**Hand-over after the visit to the crop imaging group**

They need a driverless field robot that carries their X-ray scanner over breeding plots of wheat and barley, to look at the grain in standing ears. They integrate it themselves: their own imagers and software go on, and later machines go to other breeding stations. Plan for two a year.

**Field.** Plots are 0.9 m wide and ears stand 0.55 to 0.85 m high. Wheel tracks are 1.55 m apart, and the next plot starts 1.1 m from our plot's centre line. Other stations have tracks of 1.5 to 1.8 m; a workshop change is fine. Leave 1.2 m free over the plot. It must climb 15% on soft soil and turn inside a 9 m circle.

**Work.** It scans alone at 0.15 to 0.4 m/s, and moves between fields at 1.5 m/s with an operator walking along. Only diesel is on hand out there; one filling must last ten hours.

**Size.** The shed door is 3.5 m wide and 3.0 m high, the bay 5 m long. At most 1,800 kg ready to work, for the soil's sake.

**Imagers (given).** Source and detector face each other across the plot, up to 50 kg each. Each has four M8 threads in a 60 x 220 mm rectangle and two locating holes of 8.05 mm, 220 mm apart within ±0.25 mm. The beam must land wholly on the detector's 330 mm high stop. If the two are more than 10 mm out of level, the source must not fire.

**Safety and supply.** People walk between the plots, so it must stop on touch before it presses anyone. ISO 18497 applies. 12 V on board, IP54.

**Price.** €150,000 ex works, without imagers.

**Our means.** We are a small builder of special vehicles with welding, sheet-metal, machining and paint shops. Outside we can get castings, forgings, mouldings, laminates, printed parts, profiles, electronics and hydraulics.

The designer's answer:

**What the field asks of the machine**

At the mass limit each wheel carries 1,800 x 9.81 / 4 = 4.4 kN. On a 15% slope, with soft soil taking a tenth of the weight, the machine needs 2.6 + 1.8 = 4.4 kN of pull, or 373 N m at each 0.34 m wheel. For strength I take a side force of half the wheel load, 2.2 kN at the ground.

**Straddle the plot, and let the imagers lead**

A carrier in one track could reach over the plot with an arm. But 50 kg hung 1.55 m out rolls it by 760 N m, and every bump moves the beam. I therefore straddle the plot with four legs under a welded frame. Source and detector hang from a cross rail ahead of the front wheels, so they scan ears that nothing has touched. The engine lies across the rear axle as counterweight.

Steering only the front wheels by 45° puts the turning centre 3.1 m from the centre line, level with the rear axle. The front corner then sweeps a circle of 11.4 m. With all four wheels steered, the centre comes in to 1.9 m and the circle to 8.1 m.

**Oil to the wheels**

Diesel is given. A generator with four geared electric motors would work, but needs four gearboxes and inverters. The price decides for hydraulics: a 250 cm³ orbital motor drives each wheel directly and carries it on its own bearings. It gives 400 N m at 120 bar, against 373 needed, and 600 N m at peak. At 12 l/min it turns at 48 rpm, or 1.7 m/s. All four take 48 l/min x 120 bar / 600 = 9.6 kW from a 25 kW engine. Each motor has a spring-applied brake. Side force and wheel load bend its 31.75 mm shaft by 2.2 kN x 0.34 m + 4.4 kN x 0.019 m = 0.83 kN m, or 265 MPa. That shaft and bearings last under this isn't shown; the maker must confirm it, or a stronger motor go in.

**Turning a loaded wheel on the spot**

The wheel's plane lies 75 mm outboard of the steering axis. With a 168 mm tyre and friction of 0.7, turning at standstill takes 4.4 kN x 0.7 x √(168²/8 + 75²) mm = 295 N m. A 40/25 cylinder, limited to 10.7 kN, has a lever of 51 mm at the worse lock: 550 N m. Straight ahead, 99 mm gives 1,060 N m.

The carrier turns on a 65 mm spindle in two taper roller bearings with load centres 59 mm apart. Side force and wheel offset give 2.2 kN x 0.746 m + 4.4 kN x 0.075 m = 1.97 kN m, so about 34 kN on each bearing against a static rating of 127 kN. The spindle sees about 75 MPa, and at its shoulder's fillet some 2.5 times that, 190 MPa; hardened and tempered 42CrMo4 stands about 350 MPa in fatigue. A magnet on a stem up the hollow spindle gives the angle to a board in a sealed pocket.

**Tall legs that can move along the beam**

Each leg is a 10 mm web between two 12 mm cheeks. The cheeks are 70 mm deep at the foot, where the crop passes, and 230 mm at the top. Peak drive thrust, 600 / 0.34 = 1.76 kN, bends the foot by 1.43 kN m: 73 MPa in S355.

Welding the legs on would be cheaper, but the integrator needs other tracks. So each leg ends in a folded saddle, and a cap with four M12 bolts clamps it to the 140 x 140 x 4 beam. There is 25 mm of air between cap and saddle flanges, so the bolts grip the beam whatever its tolerance. The beam sees about 55 MPa beside the long beams.

**Aiming the X-rays**

A fixed portal would be stiffer, but ear height and track vary. Each imager rides on a slotted aluminium column that slides 500 mm up beside a fixed one, on a ball rail. A self-locking 1,200 N actuator lifts it; the imager takes 490 N, and the rest covers slider and friction. The columns move along the front rail by hand and are locked by a lever.

Two round pins of 8 mm in each imager would leave only ±0.05 mm for the holes' ±0.25 mm of scatter. So the lower pin is round and the upper one a diamond pin, which gives way by ±0.31 mm along the line between them.

At the widest spacing the 14 mm slit throws a fan 14 x 1,735 / 95 = 256 mm high on the 330 mm stop. A laser barrier between the sliders lets the source fire only while they stand level within 8 mm.

**Stopping before it presses**

Safety scanners watch the lanes ahead and behind and both flanks. Foam edges on the four crop dividers and both imagers give 105 mm. From 0.5 m/s, with 0.1 s of response and 3 m/s² on soil, the stop takes 50 + 42 = 92 mm. Down a 15% slope half of that braking is lost, and the stop takes 50 + 83 = 133 mm. So the safety controller trips above 0.42 m/s unless the operator holds the radio's button. From there the stop takes 42 + 29 = 71 mm on the level and 42 + 59 = 101 mm on the slope. The slope leaves 4 mm, with response and braking only assumed, so the stop must be measured there.

**Two a year: no castings, few tools**

Patterns and dies can't pay at this volume. Frame, legs and wheel carriers are sawn tube and cut plate, welded in jigs. Bearing seats and foot faces are machined after welding, since the seams would draw them out of true. Spindles, posts, hubs and bearing caps are turned.

The engine's covers are vacuum-formed ASA, about 3.4 kg/m² against 12 for 1.5 mm steel. Both side covers come off one tool, which saves a fifth tool. Their 12 mm holes sit on 9 mm sleeves, so the plastic can grow. The guard heads over the beams' left ends have undercuts for the tilted scanners, so they are printed in nylon.

Engine, pumps, motors, cylinders, valves, ball rails, actuators and most electrical units are bought.

**Hoses that steer along**

Two drive, two steering, one brake and one drain line go to each corner. They leave a mast on the wheel carrier and swing to the frame in one slack loop, which takes up the ±45°; its bends at full lock must be checked on the first leg. The drive lines run down the mast as steel pipe. Most electronics sit in one box at the rear, with a 16 mm trunk cable to the rail. A converter makes 24 V for computer, scanners and imagers.

**Building and servicing**

Each leg is built complete with spindle, carrier, cylinder, wheel and divider. It is then raised to the frame from below and capped. Then come tanks and valves, the power pack, the covers, the control box, the rail and the columns, and last the hoses, with the side covers off again. Side covers come off by latches and knobs, and the oil tank has a 260 mm clean-out opening.

**Check against the brief**

The model that follows doesn't yet have the further contact edges called for here. These edges, the lower speed limit in turns, the measured stop on the slope, the scanners' fields for transfer and the wheel motors' shafts hold up its release.

- Plot 0.9 m: met, 1.0 m between the fairings' screw heads with the wheels straight.
- Ears 0.55 to 0.85 m: met, beam centre 0.485 to 0.985 m. Tall rye is out of reach.
- 1.2 m free over the plot: met, 1.43 m under the rear scanner.
- Next plot at 1.1 m: met. With the wheels straight the guide rods end at 1.01 m, and at the widest spacing the detector's cable comes to 1.08 m. The source's cable is cut to length and runs down its column too; a spare length hung on the rail's end would reach down to about 0.76 m over that plot, among the ears.
- Tracks 1.5 to 1.8 m: to be tested. The beams have room, but at 1.8 m the left foam padding must be cut back by about 0.1 m and the hoses led anew.
- 9 m circle: met, 8.1 m.
- 15% on soft soil: not shown yet. The 7% to spare rests on the tenth assumed for the soil, whose drag must be measured.
- Scanning: 0.4 m/s is within the motors' reach, at 11 rpm, but wheels that slip by 5% would trip the 0.42 m/s limit; a trial on soft soil must show whether it holds. If not, deeper foam edges must allow a higher limit. Even running at 0.15 m/s, 4 rpm, is to be tested, as orbital motors can pulse there.
- 1.5 m/s: met, 1.7 m/s, and still 1.54 m/s if a tenth of the oil leaks past the motors.
- Ten hours: to be tested. At an assumed 2 l/h they take 20 of the tank's 50 l.
- Door and bay: met, 2.99 m wide, 2.65 m high, 4.52 m long.
- 1,800 kg: met by estimate, 1,350 kg without oil and hoses. A full oil tank adds 53 kg, the second half of the fuel 21 kg, and imagers at their limit about 70 kg. That makes 1,494 kg and leaves 306 for hoses and the oil in them.
- Imagers: 50 kg, locating holes, beam on the stop and 10 mm of level are met.
- Stop on touch: missed in part. Dividers and imagers stop by calculation in 71 of 105 mm when driving straight on the level, and in 101 mm down a 15% slope, which is still to be measured. But the front rail and the beam ends have no contact edge and rely on the scanners. Both need foam edges, out of the scanners' view and on further inputs of the safety controller; the rail's must stand ahead of the columns, camera and front scanner, which leave no room on its face. In turns the imagers swing sideways and faster than the wheels run, so a lower limit there and edges on their flanks must be worked out. In transfer at 1.5 m/s the stop takes 150 + 375 = 525 mm, and no edge faces backward. There the scanners must stop it before it touches anyone, with fields still to be worked out.
- ISO 18497: to be assessed.
- 12 V: met, 45 A of load on a 55 A alternator. IP54: to be tested.
- €150,000: not costed. Direct wheel motors, welded plate and the shared cover tool serve it.

Some tight places remain. The steering hoses pass the tyre by an estimated 28 mm at full lock, and the imagers' screw heads pass the fixed column by 5.6 mm.

design.py (build123d, millimetres) builds the pieces and their assembly, and ends with product, the parts list, where each made piece names the folder of its shop programs. Its other words: bodies: what moves as one, the first standing still; joins: how the copies of a body hold; joints: a tree, each at 0 in the pose drawn; stops: copies that meet at the end of a range; loops: pins that close a linkage; rolls: how it runs on the floor; cables: drawn only; order: each copy with the way it comes from, and how far; show: about six seconds of the product at work; along: threaded on before the wire is fixed; yearly: how many are made in a year; spec: the ratings, loads, sizes and flows of such a product; drives: what moves each axis; tools: tool points with their payload. Part 1 of 6:

FILE: design.py
"""A diesel-hydraulic high-clearance robot that X-rays cereal ears in the field. x is to the right, y forward, z up."""
import math
from collections import namedtuple
from functools import cache

from build123d import *


X, Y, Z = Vector(1, 0, 0), Vector(0, 1, 0), Vector(0, 0, 1)
CUT = Mode.SUBTRACT
Tube = namedtuple("Tube", "w h wall length")
Size = namedtuple("Size", "l w h")
Fitting = namedtuple("Fitting", "d pitch thread flats bore rise reach")

# Threads, ISO 262, and their clearance holes, ISO 273
PITCH = {3: 0.5, 4: 0.7, 5: 0.8, 6: 1, 8: 1.25, 10: 1.5, 12: 1.75, 14: 2, 16: 2}
CLEAR = {3: 3.4, 4: 4.5, 5: 5.5, 6: 6.6, 8: 9, 10: 11, 12: 13.5, 14: 15.5, 16: 17.5}
FINE, LEAD_IN = 1.5, 0.5
SOCKET_HEAD = {3: 5.5, 4: 7, 5: 8.5, 6: 10, 8: 13, 10: 16, 12: 18, 16: 24}
BUTTON_HEAD = {4: 7.6, 5: 9.5, 6: 10.5, 8: 14}
HEX_HEAD = {6: (10, 4), 8: (13, 5.3), 10: (16, 6.4), 12: (18, 7.5), 14: (21, 8.8)}
LOCK_NUT = {4: (7, 3.2, 5), 6: (10, 5.2, 7), 8: (13, 6.8, 9.2), 12: (18, 10.8, 14.4)}
RIVET_NUT, RIVET_HEAD = {5: (7, 10, 5.5), 6: (9, 16, 6.5), 8: (11, 19, 8)}, 1  # hole, length and thread, of the closed M5 as set, 13 deep; depth of the sunk head
SUNK_HEAD, WASHER_T, WIDE_WASHER_T = 2.24, 1.6, 2
G14, G12, G1 = Fitting(13.2, 1.337, 11, 19, 5, 26, 42), Fitting(21, 1.814, 14, 27, 12, 40, 60), Fitting(33.2, 2.309, 18, 41, 24, 55, 90)  # ports, ISO 228
GASKET_FREE, GASKET_T = 1.2, 1

# Frame
LEG_X, AXLE_Y = 700, 1200
BEAM = Tube(140, 140, 4, 2680)
BEAM_Z = 1620
BEAM_TOP, BEAM_LOW = BEAM_Z + BEAM.h / 2, BEAM_Z - BEAM.h / 2
BEAM_END_T, GROMMET_X, GROMMET_D = 3, -250, 20
LONG_X = 400
LONG = Tube(80, 140, 4, 2 * AXLE_Y - BEAM.w)
OUTRIGGER = Tube(80, 140, 4, 790)
STUB = Tube(80, 60, 4, 210)
BEARER = Tube(60, 60, 4, 1030)
BEARER_X, BEARER_Y = -35, 250
HANGER = Tube(40, 40, 4, 280)
HANGER_X, HANGER_HOLES = 170, (-110, 110)
DECK_ARM = Tube(40, 40, 4, 620)
DECK_ARM_Y, DECK_HOLES = 230, (-270, 270)
TANK_BEARER = Tube(40, 40, 4, 2 * DECK_ARM_Y - DECK_ARM.w)
DECK, DECK_T, DECK_Y, DECK_Z = Size(630, 620, 50), 3, 180, 1600
DECK_X = -(LONG_X + LONG.w / 2 + 5 + DECK.l / 2)
END_PLATE, END_PLATE_HOLES = Size(150, 210, 10), (120, 120)
POLE_D, POLE_WALL, POLE_L, POLE_Y = 40, 4, 500, 1550
POLE_PLATE, POLE_PLATE_Z, POLE_HOLES = Size(90, 40, 5), 415, 66
TRAY, TRAY_T, TRAY_Y = Size(710, 500, 120), 3, -600
TRAY_BOLTS, TRAY_LIP = (-200, 200), 22
OIL_TANK, OIL_T, OIL_LID_T, OIL_Y = Size(680, 660, 135), 3, 3, 90
OIL_BOLTS, FILLER_AT, FILTER_AT, STRAINER_AT, TANK_PORT = (-280, 280), (240, 220), (220, -220), (-220, -220), 42
HATCH_D, HATCH_RIM, HATCH_T, HATCH_SCREWS = 260, 24, 4, 10
OIL_BAFFLE = Size(540, 125, 2)  # it stands between return and suction
DRAIN_D, DRAIN_Y = 30, 270  # in the floor, past the baffle's end

# Leg; the origin is on the floor under the steering axis, +x outboard
FOOT_Z, FOOT_T, FOOT_L, FOOT_W, FOOT_R, LOBE_R = 786, 25, 210, 76, 75, 28
LEG_Z = FOOT_Z + FOOT_T
SADDLE_T, SADDLE_R, SADDLE_L, SADDLE_W, SADDLE_H, SADDLE_PLAY = 6, 9, 290, 250, 115, 2
LEG_H = BEAM_LOW - SADDLE_T - LEG_Z
SADDLE_BOLTS = (170, 196)  # 25 of air between cap and flanges: at 30 N m each bolt puts 12 kN on the beam, whatever its size
CAP_T, CAP_R, CAP_LIP, CAP_TAB = 10, 23, 60, 45  # the lips' radius and depth
LEG_LEAN = 1.5
WEB_T, WEB_W, WINDOW_W, WINDOW_LOW, WINDOW_TOP = 10, 176, 130, 25, 65
CHEEK_T, CHEEK_FOOT, CHEEK_WAIST, CHEEK_KNEE, CHEEK_TOP = 12, 70, 96, 470, 230
WELD_GAP = 0.4

# Steering
LOCK = 45
SPINDLE_D, SPINDLE_PITCH, SPINDLE_END, SPINDLE_BORE = 65, 2, 703, 14
SPINDLE_FLANGE, SPINDLE_FLANGE_T, SPINDLE_BOLTS = 130, 14, 74
SPINDLE_TOP = FOOT_Z + SPINDLE_FLANGE_T
TAPER_OD, TAPER_T, TAPER_C, CAGE_ROOM = 100, 23, 17.5, 5.5  # bearing 32013, and the room that its cage needs beyond the cup
CUP_Z = (739, 753)  # the cups' backs; the load centres lie 59 apart
CONE_SEAT, CUP_SEAT = 64.98, 99.96  # g6 and P7, as in a wheel hub: the cones slide on by hand and follow the nut both ways
SEAL_D, SEAL_W = 80, 7  # shaft seal 80 x 100 x 7
CIRCLIP_T, CIRCLIP_GROOVE, CIRCLIP_SLOT, CIRCLIP_IN = 3, 103.5, 3.15, 86.7  # DIN 472 100 x 3
KM_OD, KM_H, RELIEF_W, RELIEF_DEEP = 85, 12, 3, 1.4  # lock nut KM13
SEAT_R, ROOT_R = 1.4, 1  # ground fillets at the upper cone's shoulder, and at the other hardened shoulders
CROWN_Z, CROWN_H, CROWN_R = 712, 72, 65
CROWN_IN, CROWN_OUT, CROWN_BACK, CROWN_NECK, CROWN_FRONT = -146, 120, -90, -30, 59
LEDGE_X, LEDGE_Y, LEDGE_Z, LEDGE_R = 68, -36, 756, 12
ARM_T, ARM_SWELL, ARM_PIN, ARM_EDGE, ARM_TIP, HORN_W = 20, 150, 12, 25, 80, 36
ARM_BOLTS, ARM_PINS, LID_BOLTS = [(105, -18), (84, 46)], [(84, -18), (105, 46)], [(95, 160), (165, 190), (135, 335)]
NIPPLE_Z, VENT_VALVE_Z, NIPPLE_THREAD = sum(CUP_Z) / 2, 773.5, 10  # grease enters between the cups, and the excess leaves under the seal
HUBCAP_D, HUBCAP_T, HUBCAP_BOWL, HUBCAP_IN, HUBCAP_DEEP, HUBCAP_FLOOR = 128, 5, 96, 88, 15, 5
HUBCAP_SPIGOT = CUP_Z[0] - TAPER_C - CAGE_ROOM - CROWN_Z
SCRAPER = Size(66, 24, 6)  # one behind the cap and one before it: they run nearer the lugs than the cap, and take what the tread carries round
SCRAPER_PAD, SCRAPER_PAD_Z = Size(SCRAPER.l, 20, 15), CROWN_Z + 1  # on the crown's front, over the cap's rim
ORING_BORE, ORING_CORD, ORING_CHAMFER = 99, 1.5, 2
HUBCAP_PCD, HUBCAP_THREAD = 115, 10
# The angle board lies in a dry pocket between spindle and foot; its magnet stands on a stem that turns with the cap
POCKET_D, POCKET_DEEP, POCKET_RING, POCKET_CORD, POCKET_STEP = 56, 8, 58, 2, (62.2, 1.5)
STEM_D, STEM_SPIGOT, STEM_COLLAR, STEM_COLLAR_T, STEM_NOSE = 12, 10, 18, 2, (0.9, 2.5)
STEM_SEAL, STEM_SEAL_W, STEM_SEAL_DEEP = 22, 7, 10  # shaft seal 12 x 22 x 7
MAGNET_D, MAGNET_H, MAGNET_GAP, GLUE_GAP = 6, 3, 2.4, 0.1  # the gap is to the board; the chip stands 1.2 high
SENSOR_BOARD, SENSOR_HOLES, SENSOR_THREAD, PCB_T = Size(38, 26, 1.6), 28, 6, 1.6
LEAD_GLAND, LEAD_GLAND_Y, LEAD_GLAND_H = 12, 22, 22
RAM_Z, RAM_BORE, RAM_ROD, RAM_TUBE, RAM_CLOSED, RAM_STROKE = 708, 40, 25, 50, 325, 150
EYE_D, EYE_W, PIN_D, BUSH_D, BUSH_L = 40, 25, 20, 23, 20
POST_R, POST_ANGLE, ANCHOR = 100, 180 - LOCK, (170, 383)
POST = (POST_R * math.cos(math.radians(POST_ANGLE)), POST_R * math.sin(math.radians(POST_ANGLE)))
POST_D, POST_FLATS, POST_HEX, POST_THREAD, PIN_PLAY, EYE_PLAY = 40, 41, 22, 24, 0.03, 0.5
PIN_THREAD, PIN_THREAD_L, PIN_WASHER, PIN_WASHER_T = 12, 20, 37, 3
LOCK_STOP_Z, LOCK_STOP_THREAD, LOCK_WASHER_T = 741, 22, 2.5  # the post meets a bolt in the crown's neck at one lock, and the arm's horn at the other

# Wheel carrier and wheel
WHEEL_X, WHEEL_R, TYRE_W, RIM_R, RIM_W, LUG_H, LUGS = 75, 340, 168, 190, 127, 24, 16
ARC_X, ARC_T, ARC_CENTRE, ARC_R, ARC_SWEEP, ARC_TIE = (40, 110), 20, (CROWN_BACK, 284), 464, 72, 35
CROSS_D, CROSS_WALL, SPACER_D, SPACER_WALL = 40, 4, 25, 5
UPRIGHT = Tube(80, 60, 6, 287)
MOTOR_PLATE_T, MOTOR_PLATE_R, MOTOR_PLATE_TOP, MOTOR_PLAY = 20, 98, 560, 0.1
MOTOR_X = CROWN_IN + UPRIGHT.w
MOTOR_SPIGOT, MOTOR_BOLTS, MOTOR_FLANGE, MOTOR_FLANGE_T, MOTOR_D, MOTOR_L, MOTOR_NOSE = 108, 104.4, 135, 25, 115, 115, 120  # four-bolt wheel mount, half sunk in the rim
TAPER_D, TAPER_AT, TAPER_L, TAPER_SLOPE, AXLE_THREAD, AXLE_PITCH = 31.75, 129, 36, 1 / 8, 25.4, 1.27  # SAE J501 1 1/4 in taper with its 1-20 UNEF thread
KEY_W, KEY_TO = 7.94, 20  # the standard's 5/16 in square key lies along the taper
TIE_BAR_T = 12
HUB_D, HUB_T, HUB_BOSS, HUB_SPIGOT, HUB_SPIGOT_H, WHEEL_PCD, WHEEL_BOLTS, DISC_T = 175, 20, 70, 94, 8, 140, 5, 6  # five-bolt wheel 94/140
HUB_RECESS = 60
MAST_T, MAST_Y, MAST_LOW, MAST_TOP = 8, (-190, -60), 560, 1165
PIPE_D, PIPE_WALL, PIPE_Y, PIPE_GAP, PIPE_LOW, PIPE_TOP = 15, 1.5, -125, 40, 350, 1180
CLAMP, CLAMP_Z = Size(80, 30, 30), (820, 1140)
PIPE_X = CROWN_IN + CLAMP.h / 2
HOSE_CLAMP, HOSE_GAP, HOSE_CLAMPS = Size(36, 30, 27), 20, ((70, 580), (-60, 450))  # DIN 3015-3 twin clamps on the mast's arm and on the upright hold the steering hoses off the tyre
HOSE_SLOPE, MAST_ARM_END, MAST_ARM_H = 62, 95, 40
HOSE_TIE_AT, HOSE_TIE_HOLE, RAM_TIE_AT, RAM_TIE_DIP = (-160, 620), 10, 265, 47
LOOP_HOSE, DRIVE_HOSE, STEERING_HOSE, PILOT_HOSE, SUCTION_HOSE = 24, 17, 12, 10, 35  # outside; SAE 100R17 DN16, which bends to 100; EN 857 2SC DN10, 1SC DN6 and DN5; SAE 100R4 DN25
DIVIDER_T, DIVIDER_R, DIVIDER_W, DIVIDER_H, DIVIDER_Y, LID_Y, LID_T = 2, 4, 260, 600, (200, 385, 645), 125, 3
FAIRING_T, FAIRING_X, FAIRING_BACK, FAIRING_LAP, FAIRING_Z = 2, -194, -260, 70, (270, 600)  # it leads the crop past motor, upright and hoses
FAIRING_BOLT_Z, FAIRING_STAYS = (320, 520), [(-170, 580), (-65, 580)]
# Contact edges on imagers and dividers give 105; from the driverless 0.42 m/s the stop takes 71, and 101 down a 15% slope, with 0.1 s of response and 3 m/s2 on soil
EDGE, EDGE_TIP, NOSE_EDGE_Z, NOSE_EDGE_FOOT, NOSE_WINDOW, NOSE_LEAD_Z = Size(300, 66, 150), 40, (170, 550), 55, (16, 12), 516
GUIDE_ROD_D, GUIDE_ROD_Z, GUIDE_ROD_RUN, GUIDE_ROD_ANGLE, GUIDE_ROD_R = 12, 738, (130, 520), 10, 30
RADIO, RADIO_Z, RADIO_Y, TIE_Z = Size(105, 50, 250), 870, -165, (900, 1010)
TIE_W, TIE_T, BEAM_TIE_Y = 7.6, 1.5, (-300, 560, 760)
STUB_TIE_Y = -1370  # where each rear hose bundle hangs from its stub

# Power pack; the origin is the middle of its floor
PACK = Vector(-56, -AXLE_Y, 1784)
BUFFER_D, BUFFER_H, BUFFER_THREAD, BUFFER_X = 56, 30, 12, (-375, 300)
BUFFER_FOOT, BUFFER_HOLES = Size(110, 56, 4), 86
BASE_T, BASE_R, BASE_X, BASE_STEP, BASE_LOW, BASE_HIGH = 4, 5, (-519, 404, 556), -372, 231, 361
HALF, TOP, CORNER = 288, 854, 32
STAY_X, STAY_W, STAY_T, STAY_HEAD, STAY_FOOT = 433, 50, 4, 130, 70
STAY_BOLTS, STAY_FOOT_BOLT, KNOB_Z, ROOF_BOLT = [(-12, 344), (12, 344), (0, 293)], 255, 745, 200
SKIN, PANEL_T, DRAFT, BAND, RAMP, EMBOSS = 3, 3.2, 1.2, 6.2, 30, 8
CAP_OPEN = 409
FRONT_CAP, REAR_CAP = (185, BASE_HIGH + 2, 48), (192, 6, 110)  # depth, lower edge, radius of the top edge
NOTCH_DEEP, NOTCH_Z, NOTCH_R = 65, 476, 25
VENT_W, VENT_H, VENT_PITCH, VENT_FIRST, VENTS, VENT_Z = 16, 100, 39, -235, 10, (551, 745)
CREASE_Z, CREASE_W, CREASE_L, CREASE_DEEP = 655, 12, 470, 5
STOP_AT, STOP_HOLE = (-518, 686), 22.5
GRILLE_X, GRILLE_W, GRILLE_H, GRILLE_Z, GRILLE_T, GRILLE_LAP, GRILLE_EDGE = 503, 76, 268, (265, 586), 1.5, 6, 8
AIR_W, AIR_H, AIR_Z, WINDOW_R = 440, 600, 390, 8
SIDE_SCREWS, AIR_SCREWS = (630, 72), (560, 468)  # three pairs to a grille
SLIP_HOLE, BONDED_D, BONDED_T = 8, 14, 2  # the cap grows by 1.4 from a grille's middle to its end, and slips under bonded washers in holes with 2 of play
PANEL_HALF, PANEL_MAIN, BAND_X, SEAM_Z, SEAM_GAP, ROOF_DRAFT = 458, 290, 404, 772, 3, 1.5
RIB_X, RIB_W = 243, 34
LIP_H, LIP_OUT, LIP_RAMP = 8, 5, 22  # the roof's drip lip, over the covers' seam
SPACER_COLLAR, SPACER_SLEEVE, SPACER_BORE, PANEL_HOLE = 20, 9, 6.4, 12  # screw and knob come tight on the sleeve; the panel lies on the collar and is free to grow
COVER_WASHER, KNOB_STUD = 18, 30
SEAL_WASHER_BORE, SEAL_WASHER_FREE, SEAL_WASHER_T = 9.5, 1.5, 1.1  # it stays squeezed on a panel that forming has thinned
EMBOSS_OUTLINE = [(-207, 708), (190, 708), (190, 568), (295, 568), (295, 708), (345, 708), (345, 282), (-311, 282), (-311, 392), (-112, 392), (-112, 620), (-207, 620)]
SCOOP_OUTLINE = [(34, 368, 3), (34, 536, 3), (74, 505, 60), (92, 471, 12), (290, 471, 3), (290, 433, 3), (92, 433, 12), (74, 399, 60)]  # the floor of a bevelled recess
SCOOP_BACK_T, SCOOP_PLAY = 2, 1
COVER_TAB, COVER_TAB_X, COVER_TAB_Z = Size(60, 94, 2), 220, 223
TAB_POCKET, TAB_SLOT, TAB_POCKET_Z, COVER_TILT = Size(110, 22, 6), (64, 10), 183, 6  # an undone cover leans out 6 degrees in its pockets and stays there
LATCH_Z, LATCH_HOLES, BAIL_Z, BAIL_D, BAIL_WIRE, BAIL_OUT = 634, (-18, 18), 737, 38, 4, 15
KEEPER_Z, KEEPER, KEEPER_NOTCH = 810, Size(76, 16, 2), 24  # its screw, on a rib; it hangs inside the lip, and shows in a notch of the cover
CRANK_Z, BELL_D, BELL_X, PUMP_SPIGOT, PUMP_BOLTS = 226, 356, -500, 101.6, 146  # SAE 5 housing with an SAE B flange
BELL_BORE, BELL_PCD, PUMP_PLATE_T, FLYWHEEL_DEEP = 314.3, 333.4, 15, 30.2  # SAE J617
COUPLING_D, COUPLING_PCD, COUPLING_T, COUPLING_HUB = 215.9, 200, 8, (50, 34)  # SAE J620 6.5 in flywheel
SPLINE_D, SPLINE_ROOT, SPLINE_TEETH, PUMP_SHAFT_L = 22.2, 18.6, 13, 41  # SAE B shaft, 16/32 pitch
ENGINE_FEET = [(x, y) for x in (-290, 130) for y in (-200, 200)]
RADIATOR_X, RADIATOR, RADIATOR_LOW, RADIATOR_FEET, RADIATOR_STAYS = 465, Size(70, 460, 700), 20, [(525, -190), (525, 190)], [(370, 143), (370, 210)]
EXHAUST_D, EXHAUST_WALL, EXHAUST_R, EXHAUST_Y, EXHAUST_Z, EXHAUST_X, EXHAUST_LOW = 45, 1.5, 90, 185, 736, (-345, -810), 520
EXHAUST_HOLE, SHIELD_D, SHIELD_Z, LAGGING_D, LAGGING_X = 100, 72, (200, 570), 65, (-395, -715)
BAND_CLAMP_H, BAND_CLAMP_T = 34, 2
SILENCER_X, HEAT_SHIELD_T, HEAT_SHIELD_X, HEAT_SHIELD_Y, HEAT_SHIELD_Z = (-280, 240), 1, (-400, 160), (120, 268), (400, 830)
MANIFOLD_Z, HEAT_SHIELD_BOLTS = 455, (-250, 100)
BAFFLE_X, BAFFLE_T, BAFFLE_GAP, BAFFLE_BOLTS = 460, 1.5, 4, [(y, z) for y in (-250, 250) for z in (120, 620)]  # it parts the radiator's hot side from the fan's
PIPE_STAY, PIPE_STAY_Y, PIPE_STAY_Z, PIPE_STAY_HOLES = Size(30, 160, 5), 62, CRANK_Z + 65, (-3, 20, 127)
BRACKET_T, BRACKET_Y, BRACKET_H, BRACKET_FOOT, BRACKET_BOLTS = 5, (-280, -160, -50), (361, 100), 52, [(-490, -240), (-490, -110)]
GUSSET_HOLE, GUSSET_AT = 8, (-215, 30)
ECU, ECU_AT = Size(220, 110, 50), (-185, 180)
# Ports of the pump stack: where each fitting sits, the way it screws out, and the way an elbow points
PUMP_PORTS = {"forward": ((-690, -95, 270), -Y, -X.rotate(Axis.Y, -30)), "reverse": ((-740, -95, 170), -Y, -Z), "suction": ((-850, -70, 190), -Y, -X), "steering": ((-930, 20, 200), -X, None), "brake": ((-895, 70, 225), Y, None),
              "charge": ((-880, -130, 265), -Y, Z), "filter in": ((-880, -130, 492), -Y, -Z), "filter out": ((-790, -130, 492), -Y, X), "feed": ((-630, -95, 180), -Y, Z), "drain": ((-540, 20, 330), Z, Y)}  # the drain is the case's highest port, so the case stays full
PORT_SIZES, FITTING_L = {name: G1 if name == "suction" else G12 for name in PUMP_PORTS}, 55
SOLENOIDS, SOLENOID_H = [Vector(x, 10, CRANK_Z + 165) for x in (-690, -610)], 70  # of the pump's stroke: forward and reverse

# Control box and what it holds
BOX, BOX_WALL, BOX_R, BOX_LID, BOX_RIM = Size(500, 430, 350), 5, (12, 42), 30, 5  # the lower corners are tighter than the upper
BOX_AT = Vector(-16, -AXLE_Y - BEARER_Y - BEARER.w / 2 - HANGER.w, 1655)
BOX_BOLT_Z = BEAM_TOP + BEARER.h - HANGER.length / 2 - BOX_AT.Z
BOX_BOLTS = [(x, BOX_BOLT_Z + z) for x in (-HANGER_X, HANGER_X) for z in HANGER_HOLES]
LOCK_AT, LOCK_D, BARREL_AT = (0, 80), 145, (0, 62)
DOOR_SPAN, DOOR_CREASE, DOOR_ARCH = 390, (5, -12), (-178, -156)  # two arcs across the door, each by the height of its ends and of its middle
CHASSIS = Size(450, 380, 6)
UNIT_EAR, UNIT_EAR_T = 16, 5
UNITS = {"Computer": (Size(190, 90, 75), (-85, 135)), "Controller": (Size(150, 100, 45), (120, 135)), "Converter": (Size(110, 70, 45), (-60, 20)),
         "Safety relay": (Size(130, 70, 110), (-60, -68)), "Fuse block": (Size(100, 55, 40), (-60, -145)), "Terminal strip": (Size(90, 40, 45), (85, -145))}
BOX_FAN, BOX_FAN_HOLE, BOX_FAN_BOLTS, BOX_FAN_AT, BOX_VENT_AT, BOX_SLEEVE = Size(120, 120, 45), 110, 105, (60, 220), (60, 220), 12
DRIVER_BOARD, DRIVER_HOLES, DRIVER_AT, DRIVER_LIFT = Size(110, 80, 1.6), (100, 70), (120, -50), 10
GLAND_D, GLAND_L, GLAND_Z, GLAND_DEPTHS = 32, 30, (-152, -104, -56), (37, 82)
HINGE_X, HINGE_W, HINGE_SCREW = 103, 100, 8
CONSOLE, CONSOLE_AT, CONSOLE_BOLTS = Size(130, 245, 130), (30, 170), (-80, 80)
CONSOLE_LID, CONSOLE_SCREWS, DISPLAY_D, DISPLAY_UP = 14, (220, 106), 105, 45

# Things on the frame
FUEL, FUEL_X, FUEL_FOOT, FUEL_R = Size(370, 590, 285), -860, 18, 85
FUEL_FEET, FUEL_PEG = (150, 360), 30
STRAP_W, STRAP_T = 35, 2
VALVES, VALVES_AT, BATTERY, BATTERY_AT = Size(330, 120, 150), (0, -150), Size(280, 175, 190), (0, 140)
SECTION, PORT_H, PORT_PITCH = 40, 15, 40
SWITCHBOX = Size(170, 165, 70)
HEAD, HEAD_WALL, HEAD_SOCKET, HEAD_R, HEAD_BOLT = Size(190, 176, 176), 4, 75, 55, 45
SCANNER_D, SCANNER_H, SCANNER_AT, SCANNER_BOLTS, SCANNER_SLIT = 84, 116, 42, 50, 54
SCANNER_TILT, SCANNER_OUT, SCANNER_DROP = 25, 105, 25  # all look down: two in the heads on the left flank, three under brackets on the lane and the right flank
SCANNER_SHELF, SCANNER_PAD, FRONT_SCANNER_X = Size(150, 84, 4), Size(80, 30, 10), 200
COLLAR_L = 55
PAD_ROWS = [(0, 92, 92, 92), (50, 98, 100, 135), (95, 104, 122, 125), (150, 100, 104, 104), (240, 92, 88, 96), (340, 82, 80, 82)]  # along, half width, up, down

# Sensor rail and columns; profiles on a 40 grid with slot 8
GRID, SLOT_W, SLOT_LIP, SLOT_ROOM, SLOT_DEEP, CORE_D, PROFILE_R, PROFILE_SKIN = 40, 8.2, 4.5, 20, 12.3, 6.8, 4, 3.5
RAIL, RAIL_Z = Size(2800, 80, 160), 1585
RAIL_Y = AXLE_Y + BEAM.w / 2 + OUTRIGGER.length + END_PLATE.h + RAIL.w / 2
RAIL_FACE = RAIL_Y + RAIL.w / 2
COLUMN_W, GUIDE_X, GUIDE_Z, SLIDER_Z, SLIDER_AHEAD = 80, 845, (700, 1750), (660, 1900), 10
SHOE, SHOE_CARRIAGES, SHOE_GUIDE_BOLTS = Size(220, 172, 10), (150, 120), (40, 80)
SPACING, STOP_BLOCK = (-400, 100), Size(30, 30, 10)
LEVER_X, LEVER_STUD, LEVER_SLEEVE = 75, 50, 20
TRACK, TRACK_Z, TRACK_PITCH, TRACK_SCREWS = Size(880, 20, 17.5), 1190, 60, (0, 2, 4, 6, 9, 10, 12, 14)  # profile rail 20
CARRIAGE, CARRIAGE_Z, CARRIAGE_BOLTS = Size(77.5, 44, 30), (820, 1070), (36, 32)
ADAPTER, ADAPTER_BOLTS = Size(420, 80, 10), (-190, 0, 190)
SHOE_Y = RAIL_FACE + CARRIAGE.h
GUIDE_Y = SHOE_Y + SHOE.h + COLUMN_W / 2
SLIDER_X = GUIDE_X - COLUMN_W - CARRIAGE.h - ADAPTER.h
SLIDER_Y = GUIDE_Y + SLIDER_AHEAD
LIFT, LIFT_CLOSED, LIFT_PIN_Z, LIFT_EYE = (0, 500), 605, 1815, 20
CLEVIS_T, CLEVIS_H, PACKER = 4, 35, Size(64, 190, 20)
PACKER_DROP, PACKER_BOLTS = 80, (-80, -10)
IMAGER_X, IMAGER_Z, IMAGER_H, IMAGER_BOLTS, HOLDER_T, HOLDER_TOP, HOLDER_W = 790, 485, 330, (60, 220), 10, 760, 110
TONGUE_TOP, HOLDER_BOLT_Z, DOWEL_Z, DOWEL_D, DOWEL_L = 900, (705, 855), (675, 885), 8, 14  # two dowels in the slider's slot, and a dowel and a diamond pin in the imager, aim the fan
DIAMOND_D, DIAMOND_L, DIAMOND_LAND, DIAMOND_ANGLE = 7.9, 5, 1.6, 60  # its head seats on the holder, and gives way along the line to the dowel
DIAMOND_SEAT, DIAMOND_SHANK_L, DIAMOND_PRESS = 5, 9, 0.02  # H7/p6
BARRIER, BARRIER_Z = Size(50, 20, 25), 1840  # a laser barrier between the sliders is made only while they stand level within 8 mm
CABLE_HOLDER, CABLE_HOLDER_Z = Size(30, 26, 6), 1430
SOURCE_D, SOURCE_OFF, DETECTOR = 150, 85, Size(90, 170, 330)
COLLIMATOR_D, COLLIMATOR_T, COLLIMATOR_SLIT, COLLIMATOR_BOLTS = 70, 10, (14, 3), 54  # at the widest spacing the fan is 256 x 55 on the detector's 330 x 170 stop
STATION, STATION_X, LAMP_THREAD = Size(70, 70, 110), -1215, 20
CAMERA, JUNCTION = Size(260, 70, 90), Size(220, 110, 60)


def block(xs, ys, zs, r=0, axis=Axis.Z, mode=Mode.ADD):
    """A block between the given faces; its edges along the axis are rounded."""
    solid = Solid.make_box(*(abs(b - a) for a, b in (xs, ys, zs)), Plane((min(xs), min(ys), min(zs))))
    add(solid.fillet(r, solid.edges().filter_by(axis) if axis else solid.edges()) if r else solid, mode=mode)


def rod(d, starts, way, length, mode=Mode.ADD):
    add([Solid.make_cylinder(d / 2, length, Plane(start, z_dir=way)) for start in starts], mode=mode)


def drill(d, starts, way=-Z, depth=500):
    rod(d, starts, way, depth, CUT)


def both(size):
    return -size / 2, size / 2


def grid(a, b):
    return [(x, y) for x in both(a) for y in both(b)]


def ring(d, count, start=0):
    return [(d / 2 * math.cos(math.radians(start + 360 * k / count)), d / 2 * math.sin(math.radians(start + 360 * k / count))) for k in range(count)]


def lifted(points, z):
    return [(x, y, z) for x, y in points]


def outline(points, plane=Plane.XY, r=0):
    """A sketch through corners (x, y) or (x, y, radius)."""
    with BuildSketch() as sketch:
        add(Face(Wire.make_polygon([p[:2] for p in points])))
        for p in points:
            if radius := p[2] if len(p) > 2 else r:
                fillet(sketch.vertices().sort_by_distance((p[0], p[1], 0))[0], radius)
    return plane * sketch.sketch


def moved_out(points, by, closed=True):
    """The corners of a line that runs beside the given one, on its left."""
    corners, out = [Vector(*p[:2]) for p in points], []
    for k, p in enumerate(corners):
        a = (p - corners[k - 1] if k or closed else corners[1] - p).normalized()
        b = (corners[(k + 1) % len(corners)] - p).normalized() if closed or k < len(corners) - 1 else a
        q = p + Z.cross(a + b) * (by / (1 + a.dot(b)))
        out.append((q.X, q.Y, Z.dot(a.cross(b))))
    return out


def folded(points, t, r, plane):
    """The section of a bent sheet: one face runs through the points, the other t to their left. r is the inner radius."""
    radii = [p[2] if len(p) > 2 else r for p in points]
    face, back = moved_out(points, 0, False), moved_out(points, t, False)
    rounded = lambda line, outer: [(x, y, 0 if abs(turn) < 1e-6 else radius + t * (turn * outer > 0)) for (x, y, turn), radius in zip(line, radii)]
    return outline(rounded(face, 1) + rounded(back, -1)[::-1], plane)


def turned(points, mode=Mode.ADD):
    revolve(outline(points, Plane.XZ), Axis.Z, mode=mode)


def seat_bore(d, centre, z, depth):
    """A seat from z upward, with a lead-in."""
    rod(d, [(*centre, z)], Z, depth, CUT)
    add(Solid.make_cone(d / 2 + LEAD_IN, d / 2, LEAD_IN, Plane((*centre, z))), mode=CUT)


def hexagon(flats, z0, z1, mode=Mode.ADD):
    extrude(outline(ring(flats / math.cos(math.pi / 6), 6), Plane.XY.offset(z0)), z1 - z0, dir=Z, mode=mode)


def sheet(sketch, t):
    extrude(sketch, t / 2, both=True)


def through(d, points):
    drill(d, lifted(points, 250))


def countersink(d, points, z, way=1):
    deep = (SUNK_HEAD * d - CLEAR[d]) / 2
    through(CLEAR[d], points)
    add([Solid.make_cone(SUNK_HEAD * d / 2, CLEAR[d] / 2, deep, Plane((x, y, z), z_dir=-Z * way)) for x, y in points], mode=CUT)


def tube(size):
    """Hollow section EN 10219 along z, about its middle."""
    block(both(size.w), both(size.h), both(size.length), 2 * size.wall)
    block(both(size.w - 2 * size.wall), both(size.h - 2 * size.wall), both(size.length), size.wall, mode=CUT)


def pipe(d, wall, length):
    rod(d, [(0, 0, 0)], Z, length)
    drill(d - 2 * wall, [(0, 0, 0)], Z, length)


def pierce_wall(size, d, places, side=1):
    drill(d, [(0, side * size.h / 2, z) for z in places], -Y * side, size.wall + 1)


def rivet_seats(d, points, out, wall):
    """Countersunk holes for rivet nuts, at points on a thin wall's face."""
    r = RIVET_NUT[d][0] / 2
    drill(2 * r, points, -out, wall + 1)
    add([Solid.make_cone(r + RIVET_HEAD, r, RIVET_HEAD, Plane(p, z_dir=-out)) for p in points], mode=CUT)


def rivet_wall(size, d, places, side=1):
    rivet_seats(d, [(0, side * size.h / 2, z) for z in places], Y * side, size.wall)


# Frame

def make_cross_beam():
    with BuildPart() as beam:
        tube(BEAM)
        for side in (1, -1):
            rivet_wall(BEAM, 6, [HEAD_BOLT - BEAM.length / 2], side)
        pierce_wall(BEAM, GROMMET_D, [GROMMET_X], -1)
    return beam.part


def make_beam_end():
    with BuildPart() as end:
        block(both(BEAM.w), both(BEAM.h), both(BEAM_END_T), 2 * BEAM.wall)
    return end.part


def make_long_beam():
    with BuildPart() as beam:
        tube(LONG)
        rivet_wall(LONG, 8, [-TRAY_Y - y for y in TRAY_BOLTS] + [-OIL_Y - y for y in OIL_BOLTS])
    return beam.part


def make_outrigger():
    with BuildPart() as beam:
        tube(OUTRIGGER)
        pierce_wall(OUTRIGGER, CLEAR[6], [0], -1)  # vent
    return beam.part


def make_stub():
    with BuildPart() as beam:
        tube(STUB)
    return beam.part


def make_engine_bearer():
    with BuildPart() as beam:
        tube(BEARER)
        rivet_wall(BEARER, 8, [PACK.X + x + dx - BEARER_X for x in BUFFER_X for dx in both(BUFFER_HOLES)])
    return beam.part


def make_box_hanger():
    with BuildPart() as beam:
        tube(HANGER)
        rivet_wall(HANGER, 8, HANGER_HOLES)
    return beam.part


def make_deck_arm():
    with BuildPart() as beam:
        tube(DECK_ARM)
        rivet_wall(DECK_ARM, 8, DECK_HOLES)
    return beam.part


def make_tank_bearer():
    with BuildPart() as beam:
        tube(TANK_BEARER)
    return beam.part


def plate(size, r=6):
    block(both(size.l), both(size.w), both(size.h), r)


def make_end_plate():
    with BuildPart() as end:
        plate(END_PLATE)
        through(CLEAR[8], grid(*END_PLATE_HOLES))
    return end.part


def make_pole():
    with BuildPart() as pole:
        pipe(POLE_D, POLE_WALL, POLE_L)
    return pole.part


def make_pole_plate():
    with BuildPart() as seat:
        plate(POLE_PLATE)
        through(CLEAR[6], [(x, 0) for x in both(POLE_HOLES)])
    return seat.part


def make_scanner_pad():
    with BuildPart() as pad:
        plate(SCANNER_PAD)
        through(8, [(x, 0) for x in both(GRID)])
    return pad.part


def make_deck():
    half = DECK.w / 2
    with BuildPart() as deck:
        extrude(folded([(half, -DECK.h), (half, 0), (-half, 0), (-half, -DECK.h)], DECK_T, DECK_T, Plane.YZ.offset(2 * DECK_T - DECK.l / 2 + DECK_T)), DECK.l - 3 * DECK_T, dir=X)
        extrude(folded([(3 * DECK_T - DECK.l / 2, 0), (-DECK.l / 2, 0), (-DECK.l / 2, -DECK.h)], DECK_T, DECK_T, Plane.XZ), half - 3 * DECK_T, both=True)
        through(CLEAR[8], [(x + DECK.l / 2 + 5 - DECK_ARM.length / 2, y) for x in DECK_HOLES for y in both(2 * DECK_ARM_Y)])
        through(FUEL_PEG + 1, [(FUEL_X - DECK_X + x, y) for x, y in grid(*FUEL_FEET)])
        for x in both(FUEL.l + STRAP_T):
            block((FUEL_X - DECK_X + x - 4, FUEL_X - DECK_X + x + 4), both(STRAP_W + 8), (-DECK_T, 0), 3, mode=CUT)
    return deck.part


def make_tray():
    half, rim = TRAY.l / 2, LONG_X + LONG.w / 2
    with BuildPart() as tray:
        extrude(folded([(-rim, 0), (-half, 0), (-half, -TRAY.h), (half, -TRAY.h), (half, 0), (rim, 0)], TRAY_T, TRAY_T, Plane.XZ), TRAY.w / 2, both=True)
        edge = TRAY.w / 2 + 2 * TRAY_T
        lip = extrude(folded([(TRAY.w / 2, -TRAY.h), (edge, -TRAY.h), (edge, -TRAY.h - TRAY_LIP)], TRAY_T, TRAY_T, Plane.YZ), half - 3 * TRAY_T, both=True, mode=Mode.PRIVATE)
        add([lip, mirror(lip, Plane.XZ, mode=Mode.PRIVATE)])
        through(CLEAR[8], [(x, y) for x in both(2 * LONG_X) for y in TRAY_BOLTS])
        through(CLEAR[6], [(at[0] + x, at[1]) for size, at in ((VALVES, VALVES_AT), (BATTERY, BATTERY_AT)) for x in both(size.l + UNIT_EAR)])
    return tray.part


def make_oil_tank_shell():
    half = OIL_TANK.l / 2
    with BuildPart() as shell:
        extrude(folded([(-half, 0), (-half, -OIL_TANK.h), (half, -OIL_TANK.h), (half, 0)], OIL_T, OIL_T, Plane.XZ), OIL_TANK.w / 2, both=True)
        through(DRAIN_D + WELD_GAP, [(0, DRAIN_Y)])
    return shell.part


def make_oil_tank_end():
    half = OIL_TANK.l / 2
    with BuildPart() as end:
        sheet(outline([(-half, 0), (-half, -OIL_TANK.h, 2 * OIL_T), (half, -OIL_TANK.h, 2 * OIL_T), (half, 0)]), OIL_T)
    return end.part


def make_oil_tank_baffle():
    with BuildPart() as baffle:
        plate(OIL_BAFFLE, 0)
    return baffle.part


TANK_FITTINGS = {"Filler breather": FILLER_AT, "Return filter": FILTER_AT, "Suction strainer": STRAINER_AT}
HATCH_BOLTS = ring(HATCH_D + HATCH_RIM, HATCH_SCREWS)


def make_oil_tank_lid():
    with BuildPart() as lid:
        plate(Size(2 * LONG_X + LONG.w, OIL_TANK.w + 30, OIL_LID_T), 10)
        through(CLEAR[8], [(x, y) for x in both(2 * LONG_X) for y in OIL_BOLTS])
        through(TANK_PORT, TANK_FITTINGS.values())
        through(HATCH_D, [(0, 0)])
        rivet_seats(5, lifted([(x + dx, y) for x, y in TANK_FITTINGS.values() for dx in both(TANK_PORT + 40)] + HATCH_BOLTS, OIL_LID_T / 2), Z, OIL_LID_T)
    return lid.part


def make_hatch(t=HATCH_T):
    with BuildPart() as hatch:
        rod(HATCH_D + 2 * HATCH_RIM, [(0, 0, 0)], Z, t)
        through(CLEAR[5], HATCH_BOLTS)
    return hatch.part


def make_hatch_gasket():
    with BuildPart() as gasket:
        add(make_hatch(GASKET_FREE))
        through(HATCH_D, [(0, 0)])
    return gasket.part


# Leg

SENSOR_SCREWS = [(x, 0) for x in both(SENSOR_HOLES)]


def make_foot_right():
    with BuildPart() as foot:
        with BuildSketch():
            RectangleRounded(FOOT_L, FOOT_W, 5)
            Circle(FOOT_R)
            with Locations(Pos(POST[0] / 2, POST[1] / 2) * Rot(0, 0, POST_ANGLE)):
                SlotCenterToCenter(POST_R, 2 * LOBE_R)
        extrude(amount=FOOT_T)
        seat_bore(SPINDLE_FLANGE, (0, 0), 0, SPINDLE_FLANGE_T)
        through(CLEAR[12], grid(SPINDLE_BOLTS, SPINDLE_BOLTS))
        through(POST_THREAD, [POST])
        through(LEAD_GLAND, [(0, LEAD_GLAND_Y)])
        drill(3, lifted(SENSOR_SCREWS, SPINDLE_FLANGE_T), Z, SENSOR_THREAD)
        drill(2.5, lifted(SENSOR_SCREWS, SPINDLE_FLANGE_T), Z, SENSOR_THREAD + 2)
    return foot.part


def left_hand(part):
    with BuildPart() as left:
        add(mirror(part, Plane.YZ, mode=Mode.PRIVATE))
    return left.part


def make_foot_left():
    return left_hand(make_foot_right())


def make_leg_web():
    top = WEB_W / 2 + LEG_H * math.tan(math.radians(LEG_LEAN))
    with BuildPart() as web:
        with BuildSketch():
            Polygon((-WEB_W / 2, 0), (WEB_W / 2, 0), (top, LEG_H), (-top, LEG_H), align=None)
            with Locations((0, (WINDOW_LOW + LEG_H - WINDOW_TOP) / 2)):
                SlotOverall(LEG_H - WINDOW_LOW - WINDOW_TOP, WINDOW_W, rotation=90, mode=CUT)
        extrude(amount=WEB_T / 2, both=True)
    return web.part


def make_leg_cheek():
    seat, horn, fork = LEG_H / math.cos(math.radians(LEG_LEAN)), LEG_H + SADDLE_H - WELD_GAP, (BEAM.w + SADDLE_PLAY) / 2 + SADDLE_T + WELD_GAP / 2
    side = [(CHEEK_FOOT / 2, WELD_GAP, 0), (CHEEK_WAIST / 2, CHEEK_KNEE, 400), (CHEEK_TOP / 2, LEG_H, 60), (CHEEK_TOP / 2, horn, 0), (fork, horn, SADDLE_R + 1), (fork, seat, SADDLE_R + SADDLE_T)]
    with BuildPart() as cheek:
        sheet(outline(side + [(-x, y, r) for x, y, r in side[::-1]]), CHEEK_T)
    return cheek.part


def make_saddle():
    half = (BEAM.w + SADDLE_PLAY) / 2
    with BuildPart() as saddle:
        extrude(folded([(SADDLE_W / 2, SADDLE_H), (half, SADDLE_H), (half, 0), (-half, 0), (-half, SADDLE_H), (-SADDLE_W / 2, SADDLE_H)], SADDLE_T, SADDLE_R, Plane.YZ), SADDLE_L / 2, both=True)
        through(CLEAR[12], grid(*SADDLE_BOLTS))
    return saddle.part


def make_saddle_cap():
    half = SADDLE_L / 2 + 3
    with BuildPart() as cap:
        extrude(folded([(-half, CAP_T - CAP_LIP), (-half, 0), (half, 0), (half, CAP_T - CAP_LIP)], CAP_T, CAP_R, Plane.XZ), SADDLE_W / 2, both=True)
        for side in (1, -1):
            block((side * (half - CAP_R - CAP_T), side * SADDLE_L), both(SADDLE_W - 2 * CAP_TAB), (-CAP_LIP, CAP_T), mode=CUT)
        through(CLEAR[12], grid(*SADDLE_BOLTS))
    return cap.part


# Steering

CONE_LOW, CONE_TOP = CUP_Z[0] - TAPER_T, CUP_Z[1] + TAPER_T
RELIEF_Z = CONE_LOW + 2
CIRCLIP_Z = (CUP_Z[0], CUP_Z[1] - CIRCLIP_T)
CIRCLIP_GROOVE_Z = (CUP_Z[0] + CIRCLIP_T - CIRCLIP_SLOT, CIRCLIP_Z[1])


def spindle_profile():
    """Radius and height from the threaded end to the flange."""
    r, land, flange = SPINDLE_D / 2, SEAL_D / 2, SPINDLE_FLANGE / 2 - 0.05
    return [(r - 1.5, SPINDLE_END), (r, SPINDLE_END + 1.5), (r, RELIEF_Z - RELIEF_W), (CONE_SEAT / 2, RELIEF_Z), (CONE_SEAT / 2, CONE_TOP, SEAT_R), (land - 0.6, CONE_TOP), (land, CONE_TOP + 1.5),
            (land, FOOT_Z, ROOT_R), (flange - 0.5, FOOT_Z), (flange, FOOT_Z + 0.5), (flange, SPINDLE_TOP - 1), (flange - 1, SPINDLE_TOP)]


def groove(d, z0, z1):
    turned([(d / 2, z0), (d, z0), (d, z1), (d / 2, z1)], CUT)


def make_spindle():
    with BuildPart() as spindle:
        turned([(0, SPINDLE_END), *spindle_profile(), (0, SPINDLE_TOP)])
        groove(SPINDLE_D - 2 * RELIEF_DEEP, RELIEF_Z - RELIEF_W, RELIEF_Z)
        drill(SPINDLE_BORE, [(0, 0, SPINDLE_TOP)])
        seat_bore(STEM_SEAL, (0, 0), SPINDLE_END, STEM_SEAL_DEEP)
        for d, depth in ((POCKET_D, POCKET_DEEP), POCKET_STEP):
            drill(d, [(0, 0, SPINDLE_TOP)], -Z, depth)
        drill(12, lifted(grid(SPINDLE_BOLTS, SPINDLE_BOLTS), FOOT_Z), Z)
    return spindle.part


STEM_Z, STEM_TOP = CROWN_Z - HUBCAP_DEEP + HUBCAP_FLOOR, SPINDLE_TOP - PCB_T - MAGNET_GAP


def stem_profile():
    """The spigot from its end to the collar, and the stem from its top to the collar."""
    spigot, r, collar, low = (STEM_SPIGOT - GLUE_GAP / 2) / 2, STEM_D / 2, STEM_COLLAR / 2, STEM_Z - HUBCAP_FLOOR
    return ([(spigot - LEAD_IN, low), (spigot, low + LEAD_IN), (spigot, STEM_Z), (collar, STEM_Z)],
            [(r - STEM_NOSE[0], STEM_TOP), (r, STEM_TOP - STEM_NOSE[1]), (r, STEM_Z + STEM_COLLAR_T), (collar, STEM_Z + STEM_COLLAR_T)])


def make_magnet_stem():
    """Of austenitic steel, which leaves the magnet's field alone."""
    spigot, shaft = stem_profile()
    with BuildPart() as stem:
        turned([(0, spigot[0][1]), *spigot, *shaft[::-1], (0, STEM_TOP)])
        drill(MAGNET_D + GLUE_GAP, [(0, 0, STEM_TOP)], -Z, MAGNET_H)
    return stem.part


POST_BEVEL = (4.5, 2.6)
PIN_END = RAM_Z - EYE_W / 2 - EYE_PLAY


def post_profile(seat, plate_t):
    """Of a cylinder's post under a plate, each from its end to the hexagon: the stud that screws into the plate, and the pin with the thread for its nut."""
    body, end = RAM_Z + EYE_W / 2 + EYE_PLAY - seat, PIN_END - seat
    pin, r, m, n, (out, rise) = (PIN_D - PIN_PLAY) / 2, POST_D / 2, POST_THREAD / 2, PIN_THREAD / 2, POST_BEVEL
    tip, flats = end - PIN_THREAD_L, max(body, -POST_HEX)
    barrel = [(r, body), (r, flats)] if flats > body else [(r, body)]
    return ([(m - 1.5, plate_t - 1), (m, plate_t - 2.5), (m, 0), (r, 0), (r + out, -rise)],
            [(n - 1.2, tip), (n, tip + 1.2), (n, end), (pin - 0.5, end), (pin, end + 1), (pin, body, ROOT_R), *barrel, (r + out, flats + rise)])


def post(seat, plate_t):
    stud, pin = post_profile(seat, plate_t)
    top, tip, end = stud[0][1], pin[0][1], PIN_END - seat
    with BuildPart() as body:
        turned([(0, tip), *pin, *stud[::-1], (0, top)])
        hexagon(POST_FLATS, tip, top, Mode.INTERSECT)
        groove(POST_THREAD - 2 * RELIEF_DEEP, 0, RELIEF_W)
        groove(PIN_THREAD - 2 * RELIEF_DEEP, end - RELIEF_W, end)
    return body.part


def make_steering_post():
    return post(FOOT_Z, FOOT_T)

def make_anchor_post():
    return post(LEDGE_Z - ARM_T, ARM_T)


HUBCAP_BOLTS = ring(HUBCAP_PCD, 3, 30)
GREASE_PORTS = [(0, CROWN_BACK, z - CROWN_Z) for z in (NIPPLE_Z, VENT_VALVE_Z)]
LOCK_STOP = (-POST_R, CROWN_NECK, LOCK_STOP_Z - CROWN_Z)


def crown_outline():
    with BuildSketch() as sketch:
        add(outline([(CROWN_IN, CROWN_BACK), (CROWN_OUT, CROWN_BACK), (CROWN_OUT, CROWN_FRONT, 20), (0, CROWN_FRONT), (0, CROWN_NECK), (CROWN_IN, CROWN_NECK)]))
        Circle(CROWN_R)
        split(bisect_by=Plane.XZ.offset(-CROWN_FRONT))
        fillet(sketch.vertices().sort_by_distance((-CROWN_R, CROWN_NECK, 0))[0], 8)
    return sketch.sketch


def make_crown_right():
    with BuildPart() as crown:
        extrude(crown_outline(), CROWN_H, dir=Z)
        r = CUP_SEAT / 2
        turned([(0, 0), (r + ORING_CHAMFER, 0), (r, ORING_CHAMFER), (r, CROWN_H - 1), (r + 1, CROWN_H), (0, CROWN_H)], CUT)
        drill(CIRCLIP_GROOVE, [(0, 0, z - CROWN_Z) for z in CIRCLIP_GROOVE_Z], Z, CIRCLIP_SLOT)
        block((LEDGE_X, 2 * CROWN_OUT), (LEDGE_Y, 2 * CROWN_R), (0, LEDGE_Z - CROWN_Z), LEDGE_R, mode=CUT)
        through(12, ARM_BOLTS)
        through(ARM_PIN, ARM_PINS)
        drill(5, lifted(HUBCAP_BOLTS, 0), Z, HUBCAP_THREAD)
        drill(4.2, lifted(HUBCAP_BOLTS, 0), Z, HUBCAP_THREAD + 4)
        drill(6, GREASE_PORTS, Y, NIPPLE_THREAD)
        drill(5, GREASE_PORTS, Y, -CROWN_BACK)
        drill(12, [LOCK_STOP], -Y, LOCK_STOP_THREAD)
        drill(10.3, [LOCK_STOP], -Y, LOCK_STOP_THREAD + 5)
    return crown.part


def make_crown_left():
    return left_hand(make_crown_right())


def make_scraper():
    with BuildPart() as scraper:
        sheet(outline([(0, 0), (0, -SCRAPER.w, 3), (SCRAPER.l, -SCRAPER.w, 3), (SCRAPER.l, 0)]), SCRAPER.h)
    return scraper.part


def make_scraper_pad():
    with BuildPart() as pad:
        sheet(outline([(0, 0), (SCRAPER_PAD.l, 0), (SCRAPER_PAD.l, SCRAPER_PAD.w, 3), (0, SCRAPER_PAD.w, 3)]), SCRAPER_PAD.h)
    return pad.part


def make_steering_arm():
    inner, outer, front, horn = LEDGE_X + 0.5, ANCHOR[0] + ARM_EDGE, ANCHOR[1] + ARM_EDGE, POST_D / 2
    with BuildPart() as arm:
        sheet(outline([(inner, LEDGE_Y + 0.5, LEDGE_R + 1), (CROWN_OUT, LEDGE_Y + 0.5, 4), (ARM_SWELL, ARM_PINS[1][1], 60), (outer, LID_Y + 50, 30), (outer, front, ARM_EDGE), (outer - ARM_TIP, front, 20),
                       (inner, LID_Y + 50, 60), (horn, POST_R + HORN_W / 2, 6), (horn, POST_R - HORN_W / 2, 6), (inner, POST_R - HORN_W / 2, 6)]), ARM_T)
        through(CLEAR[12], ARM_BOLTS)
        through(ARM_PIN, ARM_PINS)
        through(POST_THREAD, [ANCHOR])
        through(8, LID_BOLTS)
    return arm.part


def make_sensor_cap():
    r, bowl, room, spigot = HUBCAP_D / 2, HUBCAP_BOWL / 2, HUBCAP_IN / 2, TAPER_OD / 2 - 0.1
    with BuildPart() as cap:
        turned([(0, -HUBCAP_DEEP), (bowl - 2, -HUBCAP_DEEP), (bowl, 2 - HUBCAP_DEEP), (bowl, -HUBCAP_T), (r, -HUBCAP_T), (r, 0), (spigot, 0), (spigot, HUBCAP_SPIGOT - 0.5), (spigot - 0.5, HUBCAP_SPIGOT),
                (room, HUBCAP_SPIGOT), (room, HUBCAP_FLOOR - HUBCAP_DEEP), (0, HUBCAP_FLOOR - HUBCAP_DEEP)])
        through(CLEAR[5], HUBCAP_BOLTS)
        through(STEM_SPIGOT, [(0, 0)])
    return cap.part


def make_angle_board():
    with BuildPart() as board:
        block(both(SENSOR_BOARD.l), both(SENSOR_BOARD.w), (0, PCB_T))
        through(3.2, SENSOR_SCREWS)
    return board.part


# Wheel carrier; the plates lie in their own x (forward) and y (up)

def on_arc(angle, r=ARC_R):
    return ARC_CENTRE[0] - r * math.sin(math.radians(angle)), ARC_CENTRE[1] + r * math.cos(math.radians(angle))


def make_arc():
    inner, outer = ARC_R - CROWN_H / 2, ARC_R + CROWN_H / 2
    with BuildPart() as arc:
        with BuildSketch():
            with BuildLine():
                Line(on_arc(0, inner), on_arc(0, outer))
                for r in (inner, outer):
                    CenterArc(ARC_CENTRE, r, 90, ARC_SWEEP)
                CenterArc(on_arc(ARC_SWEEP), CROWN_H / 2, 90 + ARC_SWEEP, 180)
            make_face()
        extrude(amount=ARC_T / 2, both=True)
        through(CROSS_D + WELD_GAP, [on_arc(ARC_SWEEP)])
        through(CLEAR[12], [on_arc(ARC_TIE)])
    return arc.part


def make_arc_spacer():
    with BuildPart() as spacer:
        pipe(SPACER_D, SPACER_WALL, ARC_X[1] - ARC_X[0] - ARC_T)
    return spacer.part


def make_cross_tube():
    with BuildPart() as cross:
        pipe(CROSS_D, CROSS_WALL, CROWN_OUT - MOTOR_X)
    return cross.part


def make_upright():
    with BuildPart() as upright:
        tube(UPRIGHT)
        drill(6, [(-UPRIGHT.w / 2, 0, HOSE_CLAMPS[1][1] - CROWN_Z + UPRIGHT.length / 2)], X, UPRIGHT.wall + 1)
    return upright.part


MOTOR_HOLES = grid(MOTOR_BOLTS, MOTOR_BOLTS)


def make_motor_plate():
    r = MOTOR_PLATE_R
    with BuildPart() as holder:
        sheet(outline([(r, WHEEL_R - r, 45), (r, WHEEL_R + r, 45), (CROWN_NECK + 10, MOTOR_PLATE_TOP, 10), (-r, MOTOR_PLATE_TOP, 10), (-r, WHEEL_R - r, 45)]), MOTOR_PLATE_T)
        seat_bore(MOTOR_SPIGOT + MOTOR_PLAY, (0, WHEEL_R), -MOTOR_PLATE_T / 2, MOTOR_PLATE_T)
        through(12, [(y, WHEEL_R + z) for y, z in MOTOR_HOLES])
    return holder.part


def make_tie_bar():
    (y, z), half = on_arc(ARC_SWEEP), CROWN_H / 2
    with BuildPart() as bar:
        sheet(outline([(-MOTOR_PLATE_R, WHEEL_R), (-MOTOR_PLATE_R, WHEEL_R + CROWN_H), (y - half - 4, z + half + 6, 30), (y - half - 4, z - half + 2, 30)]), TIE_BAR_T)
        through(CROSS_D + WELD_GAP, [(y, z)])
    return bar.part


def make_mast():
    (back, front), edge, arm, shoulder = MAST_Y, CROWN_NECK - 15, MAST_LOW + MAST_ARM_H, CROWN_Z + CROWN_H - 10
    with BuildPart() as mast:
        sheet(outline([(back, MAST_LOW), (MAST_ARM_END, MAST_LOW), (MAST_ARM_END, arm), (edge, arm), (edge, shoulder), (front, shoulder), (front, MAST_TOP), (back, MAST_TOP)], r=6), MAST_T)
        through(8, [(PIPE_Y, z) for z in CLAMP_Z])
        through(6, [*FAIRING_STAYS, HOSE_CLAMPS[0]])
        through(HOSE_TIE_HOLE, [HOSE_TIE_AT])
    return mast.part


def make_oil_pipe():
    with BuildPart() as line:
        pipe(PIPE_D, PIPE_WALL, PIPE_TOP - PIPE_LOW)
    return line.part


def hub_profile():
    """The outside from the inboard end, and the bore from the outboard end."""
    face, r, boss, spigot = TAPER_L, HUB_D / 2, HUB_BOSS / 2, HUB_SPIGOT / 2 - 0.1
    outside = [(boss - 1, 0), (boss, 1), (boss, face - HUB_T), (r - 1, face - HUB_T), (r, face - HUB_T + 1), (r, face - 1), (r - 1, face), (spigot, face), (spigot, face + HUB_SPIGOT_H - 1), (spigot - 1, face + HUB_SPIGOT_H)]
    return outside, [(HUB_RECESS / 2, face + HUB_SPIGOT_H), (HUB_RECESS / 2, face), ((TAPER_D - TAPER_L * TAPER_SLOPE) / 2, face), (TAPER_D / 2, 0)]


def make_hub():
    outside, bore = hub_profile()
    with BuildPart() as hub:
        turned(outside + bore)
        block((0, KEY_TO), both(KEY_W), (0, TAPER_L), mode=CUT)
        through(14, ring(WHEEL_PCD, WHEEL_BOLTS))
    return hub.part


def divider_line():
    half, (back, shoulder, nose) = DIVIDER_W / 2, DIVIDER_Y
    return [(half, back), (half, shoulder), (0, nose), (-half, shoulder), (-half, back)]


SHOULDER = Vector(-DIVIDER_W / 2, DIVIDER_Y[1])
FLANK = (Vector(0, DIVIDER_Y[2]) - SHOULDER).normalized()  # along the inboard flank, toward the nose
FLANK_OUT = Z.cross(FLANK)
FLANK_BOLTS = [SHOULDER + FLANK * FAIRING_LAP / 2 + Z * z for z in FAIRING_BOLT_Z]


def make_divider():
    with BuildPart() as divider:
        extrude(folded(divider_line(), DIVIDER_T, DIVIDER_R, Plane.XY), DIVIDER_H, dir=-Z)  # upright nose
        for side in (1, -1):  # the inboard pair takes the fairing
            drill(CLEAR[6], [(side * p.X, p.Y, p.Z - LEDGE_Z) for p in FLANK_BOLTS], (-side * FLANK_OUT.X, -FLANK_OUT.Y, 0), DIVIDER_T)
        for side in (1, -1):  # window for the contact edge's lead
            with BuildSketch(Plane((0, DIVIDER_Y[2], NOSE_LEAD_Z - LEDGE_Z), (side * FLANK.X, FLANK.Y, 0), (side * FLANK_OUT.X, FLANK_OUT.Y, 0))):
                Rectangle(2 * NOSE_WINDOW[0], NOSE_WINDOW[1])
            extrude(amount=-3 * DIVIDER_T, mode=CUT)
    return divider.part


def make_fairing_right():
    """It carries on the divider's inboard flank, and then runs straight back."""
    shoulder, (low, top) = SHOULDER + X * WHEEL_X, FAIRING_Z
    knee, lap = shoulder + FLANK * ((FAIRING_X - shoulder.X) / FLANK.X), shoulder + FLANK * FAIRING_LAP
    with BuildPart() as fairing:
        extrude(folded([(FAIRING_X, FAIRING_BACK), (knee.X, knee.Y), (lap.X, lap.Y)], FAIRING_T, DIVIDER_R, Plane.XY.offset(low)), top - low, dir=Z)
        drill(CLEAR[6], [p + X * WHEEL_X for p in FLANK_BOLTS], FLANK_OUT, FAIRING_T)
        drill(CLEAR[6], [(FAIRING_X, y, z) for y, z in FAIRING_STAYS], -X, FAIRING_T)
    return fairing.part


def make_fairing_left():
    return left_hand(make_fairing_right())


def make_divider_lid():
    half = DIVIDER_W / 2
    with BuildPart() as lid:
        sheet(outline([(half, LID_Y), *divider_line()[1:4], (-half, LID_Y)], r=DIVIDER_R + DIVIDER_T), LID_T)
        through(CLEAR[8], [(x - WHEEL_X, y) for x, y in LID_BOLTS])
    return lid.part


def bent(d, wall, runs, angle, r):
    """Rod or tube with one bend: it starts along x and turns toward y."""
    turn = math.radians(angle)
    with BuildPart() as piece:
        with BuildLine() as path:
            FilletPolyline((0, 0), (runs[0], 0), (runs[0] + runs[1] * math.cos(turn), runs[1] * math.sin(turn)), radius=r)
        with BuildSketch(Plane.YZ):
            Circle(d / 2)
            if wall:
                Circle(d / 2 - wall, mode=CUT)
        sweep(path=path.line)
    return piece.part


def make_guide_rod():
    return bent(GUIDE_ROD_D, 0, GUIDE_ROD_RUN, GUIDE_ROD_ANGLE, GUIDE_ROD_R)
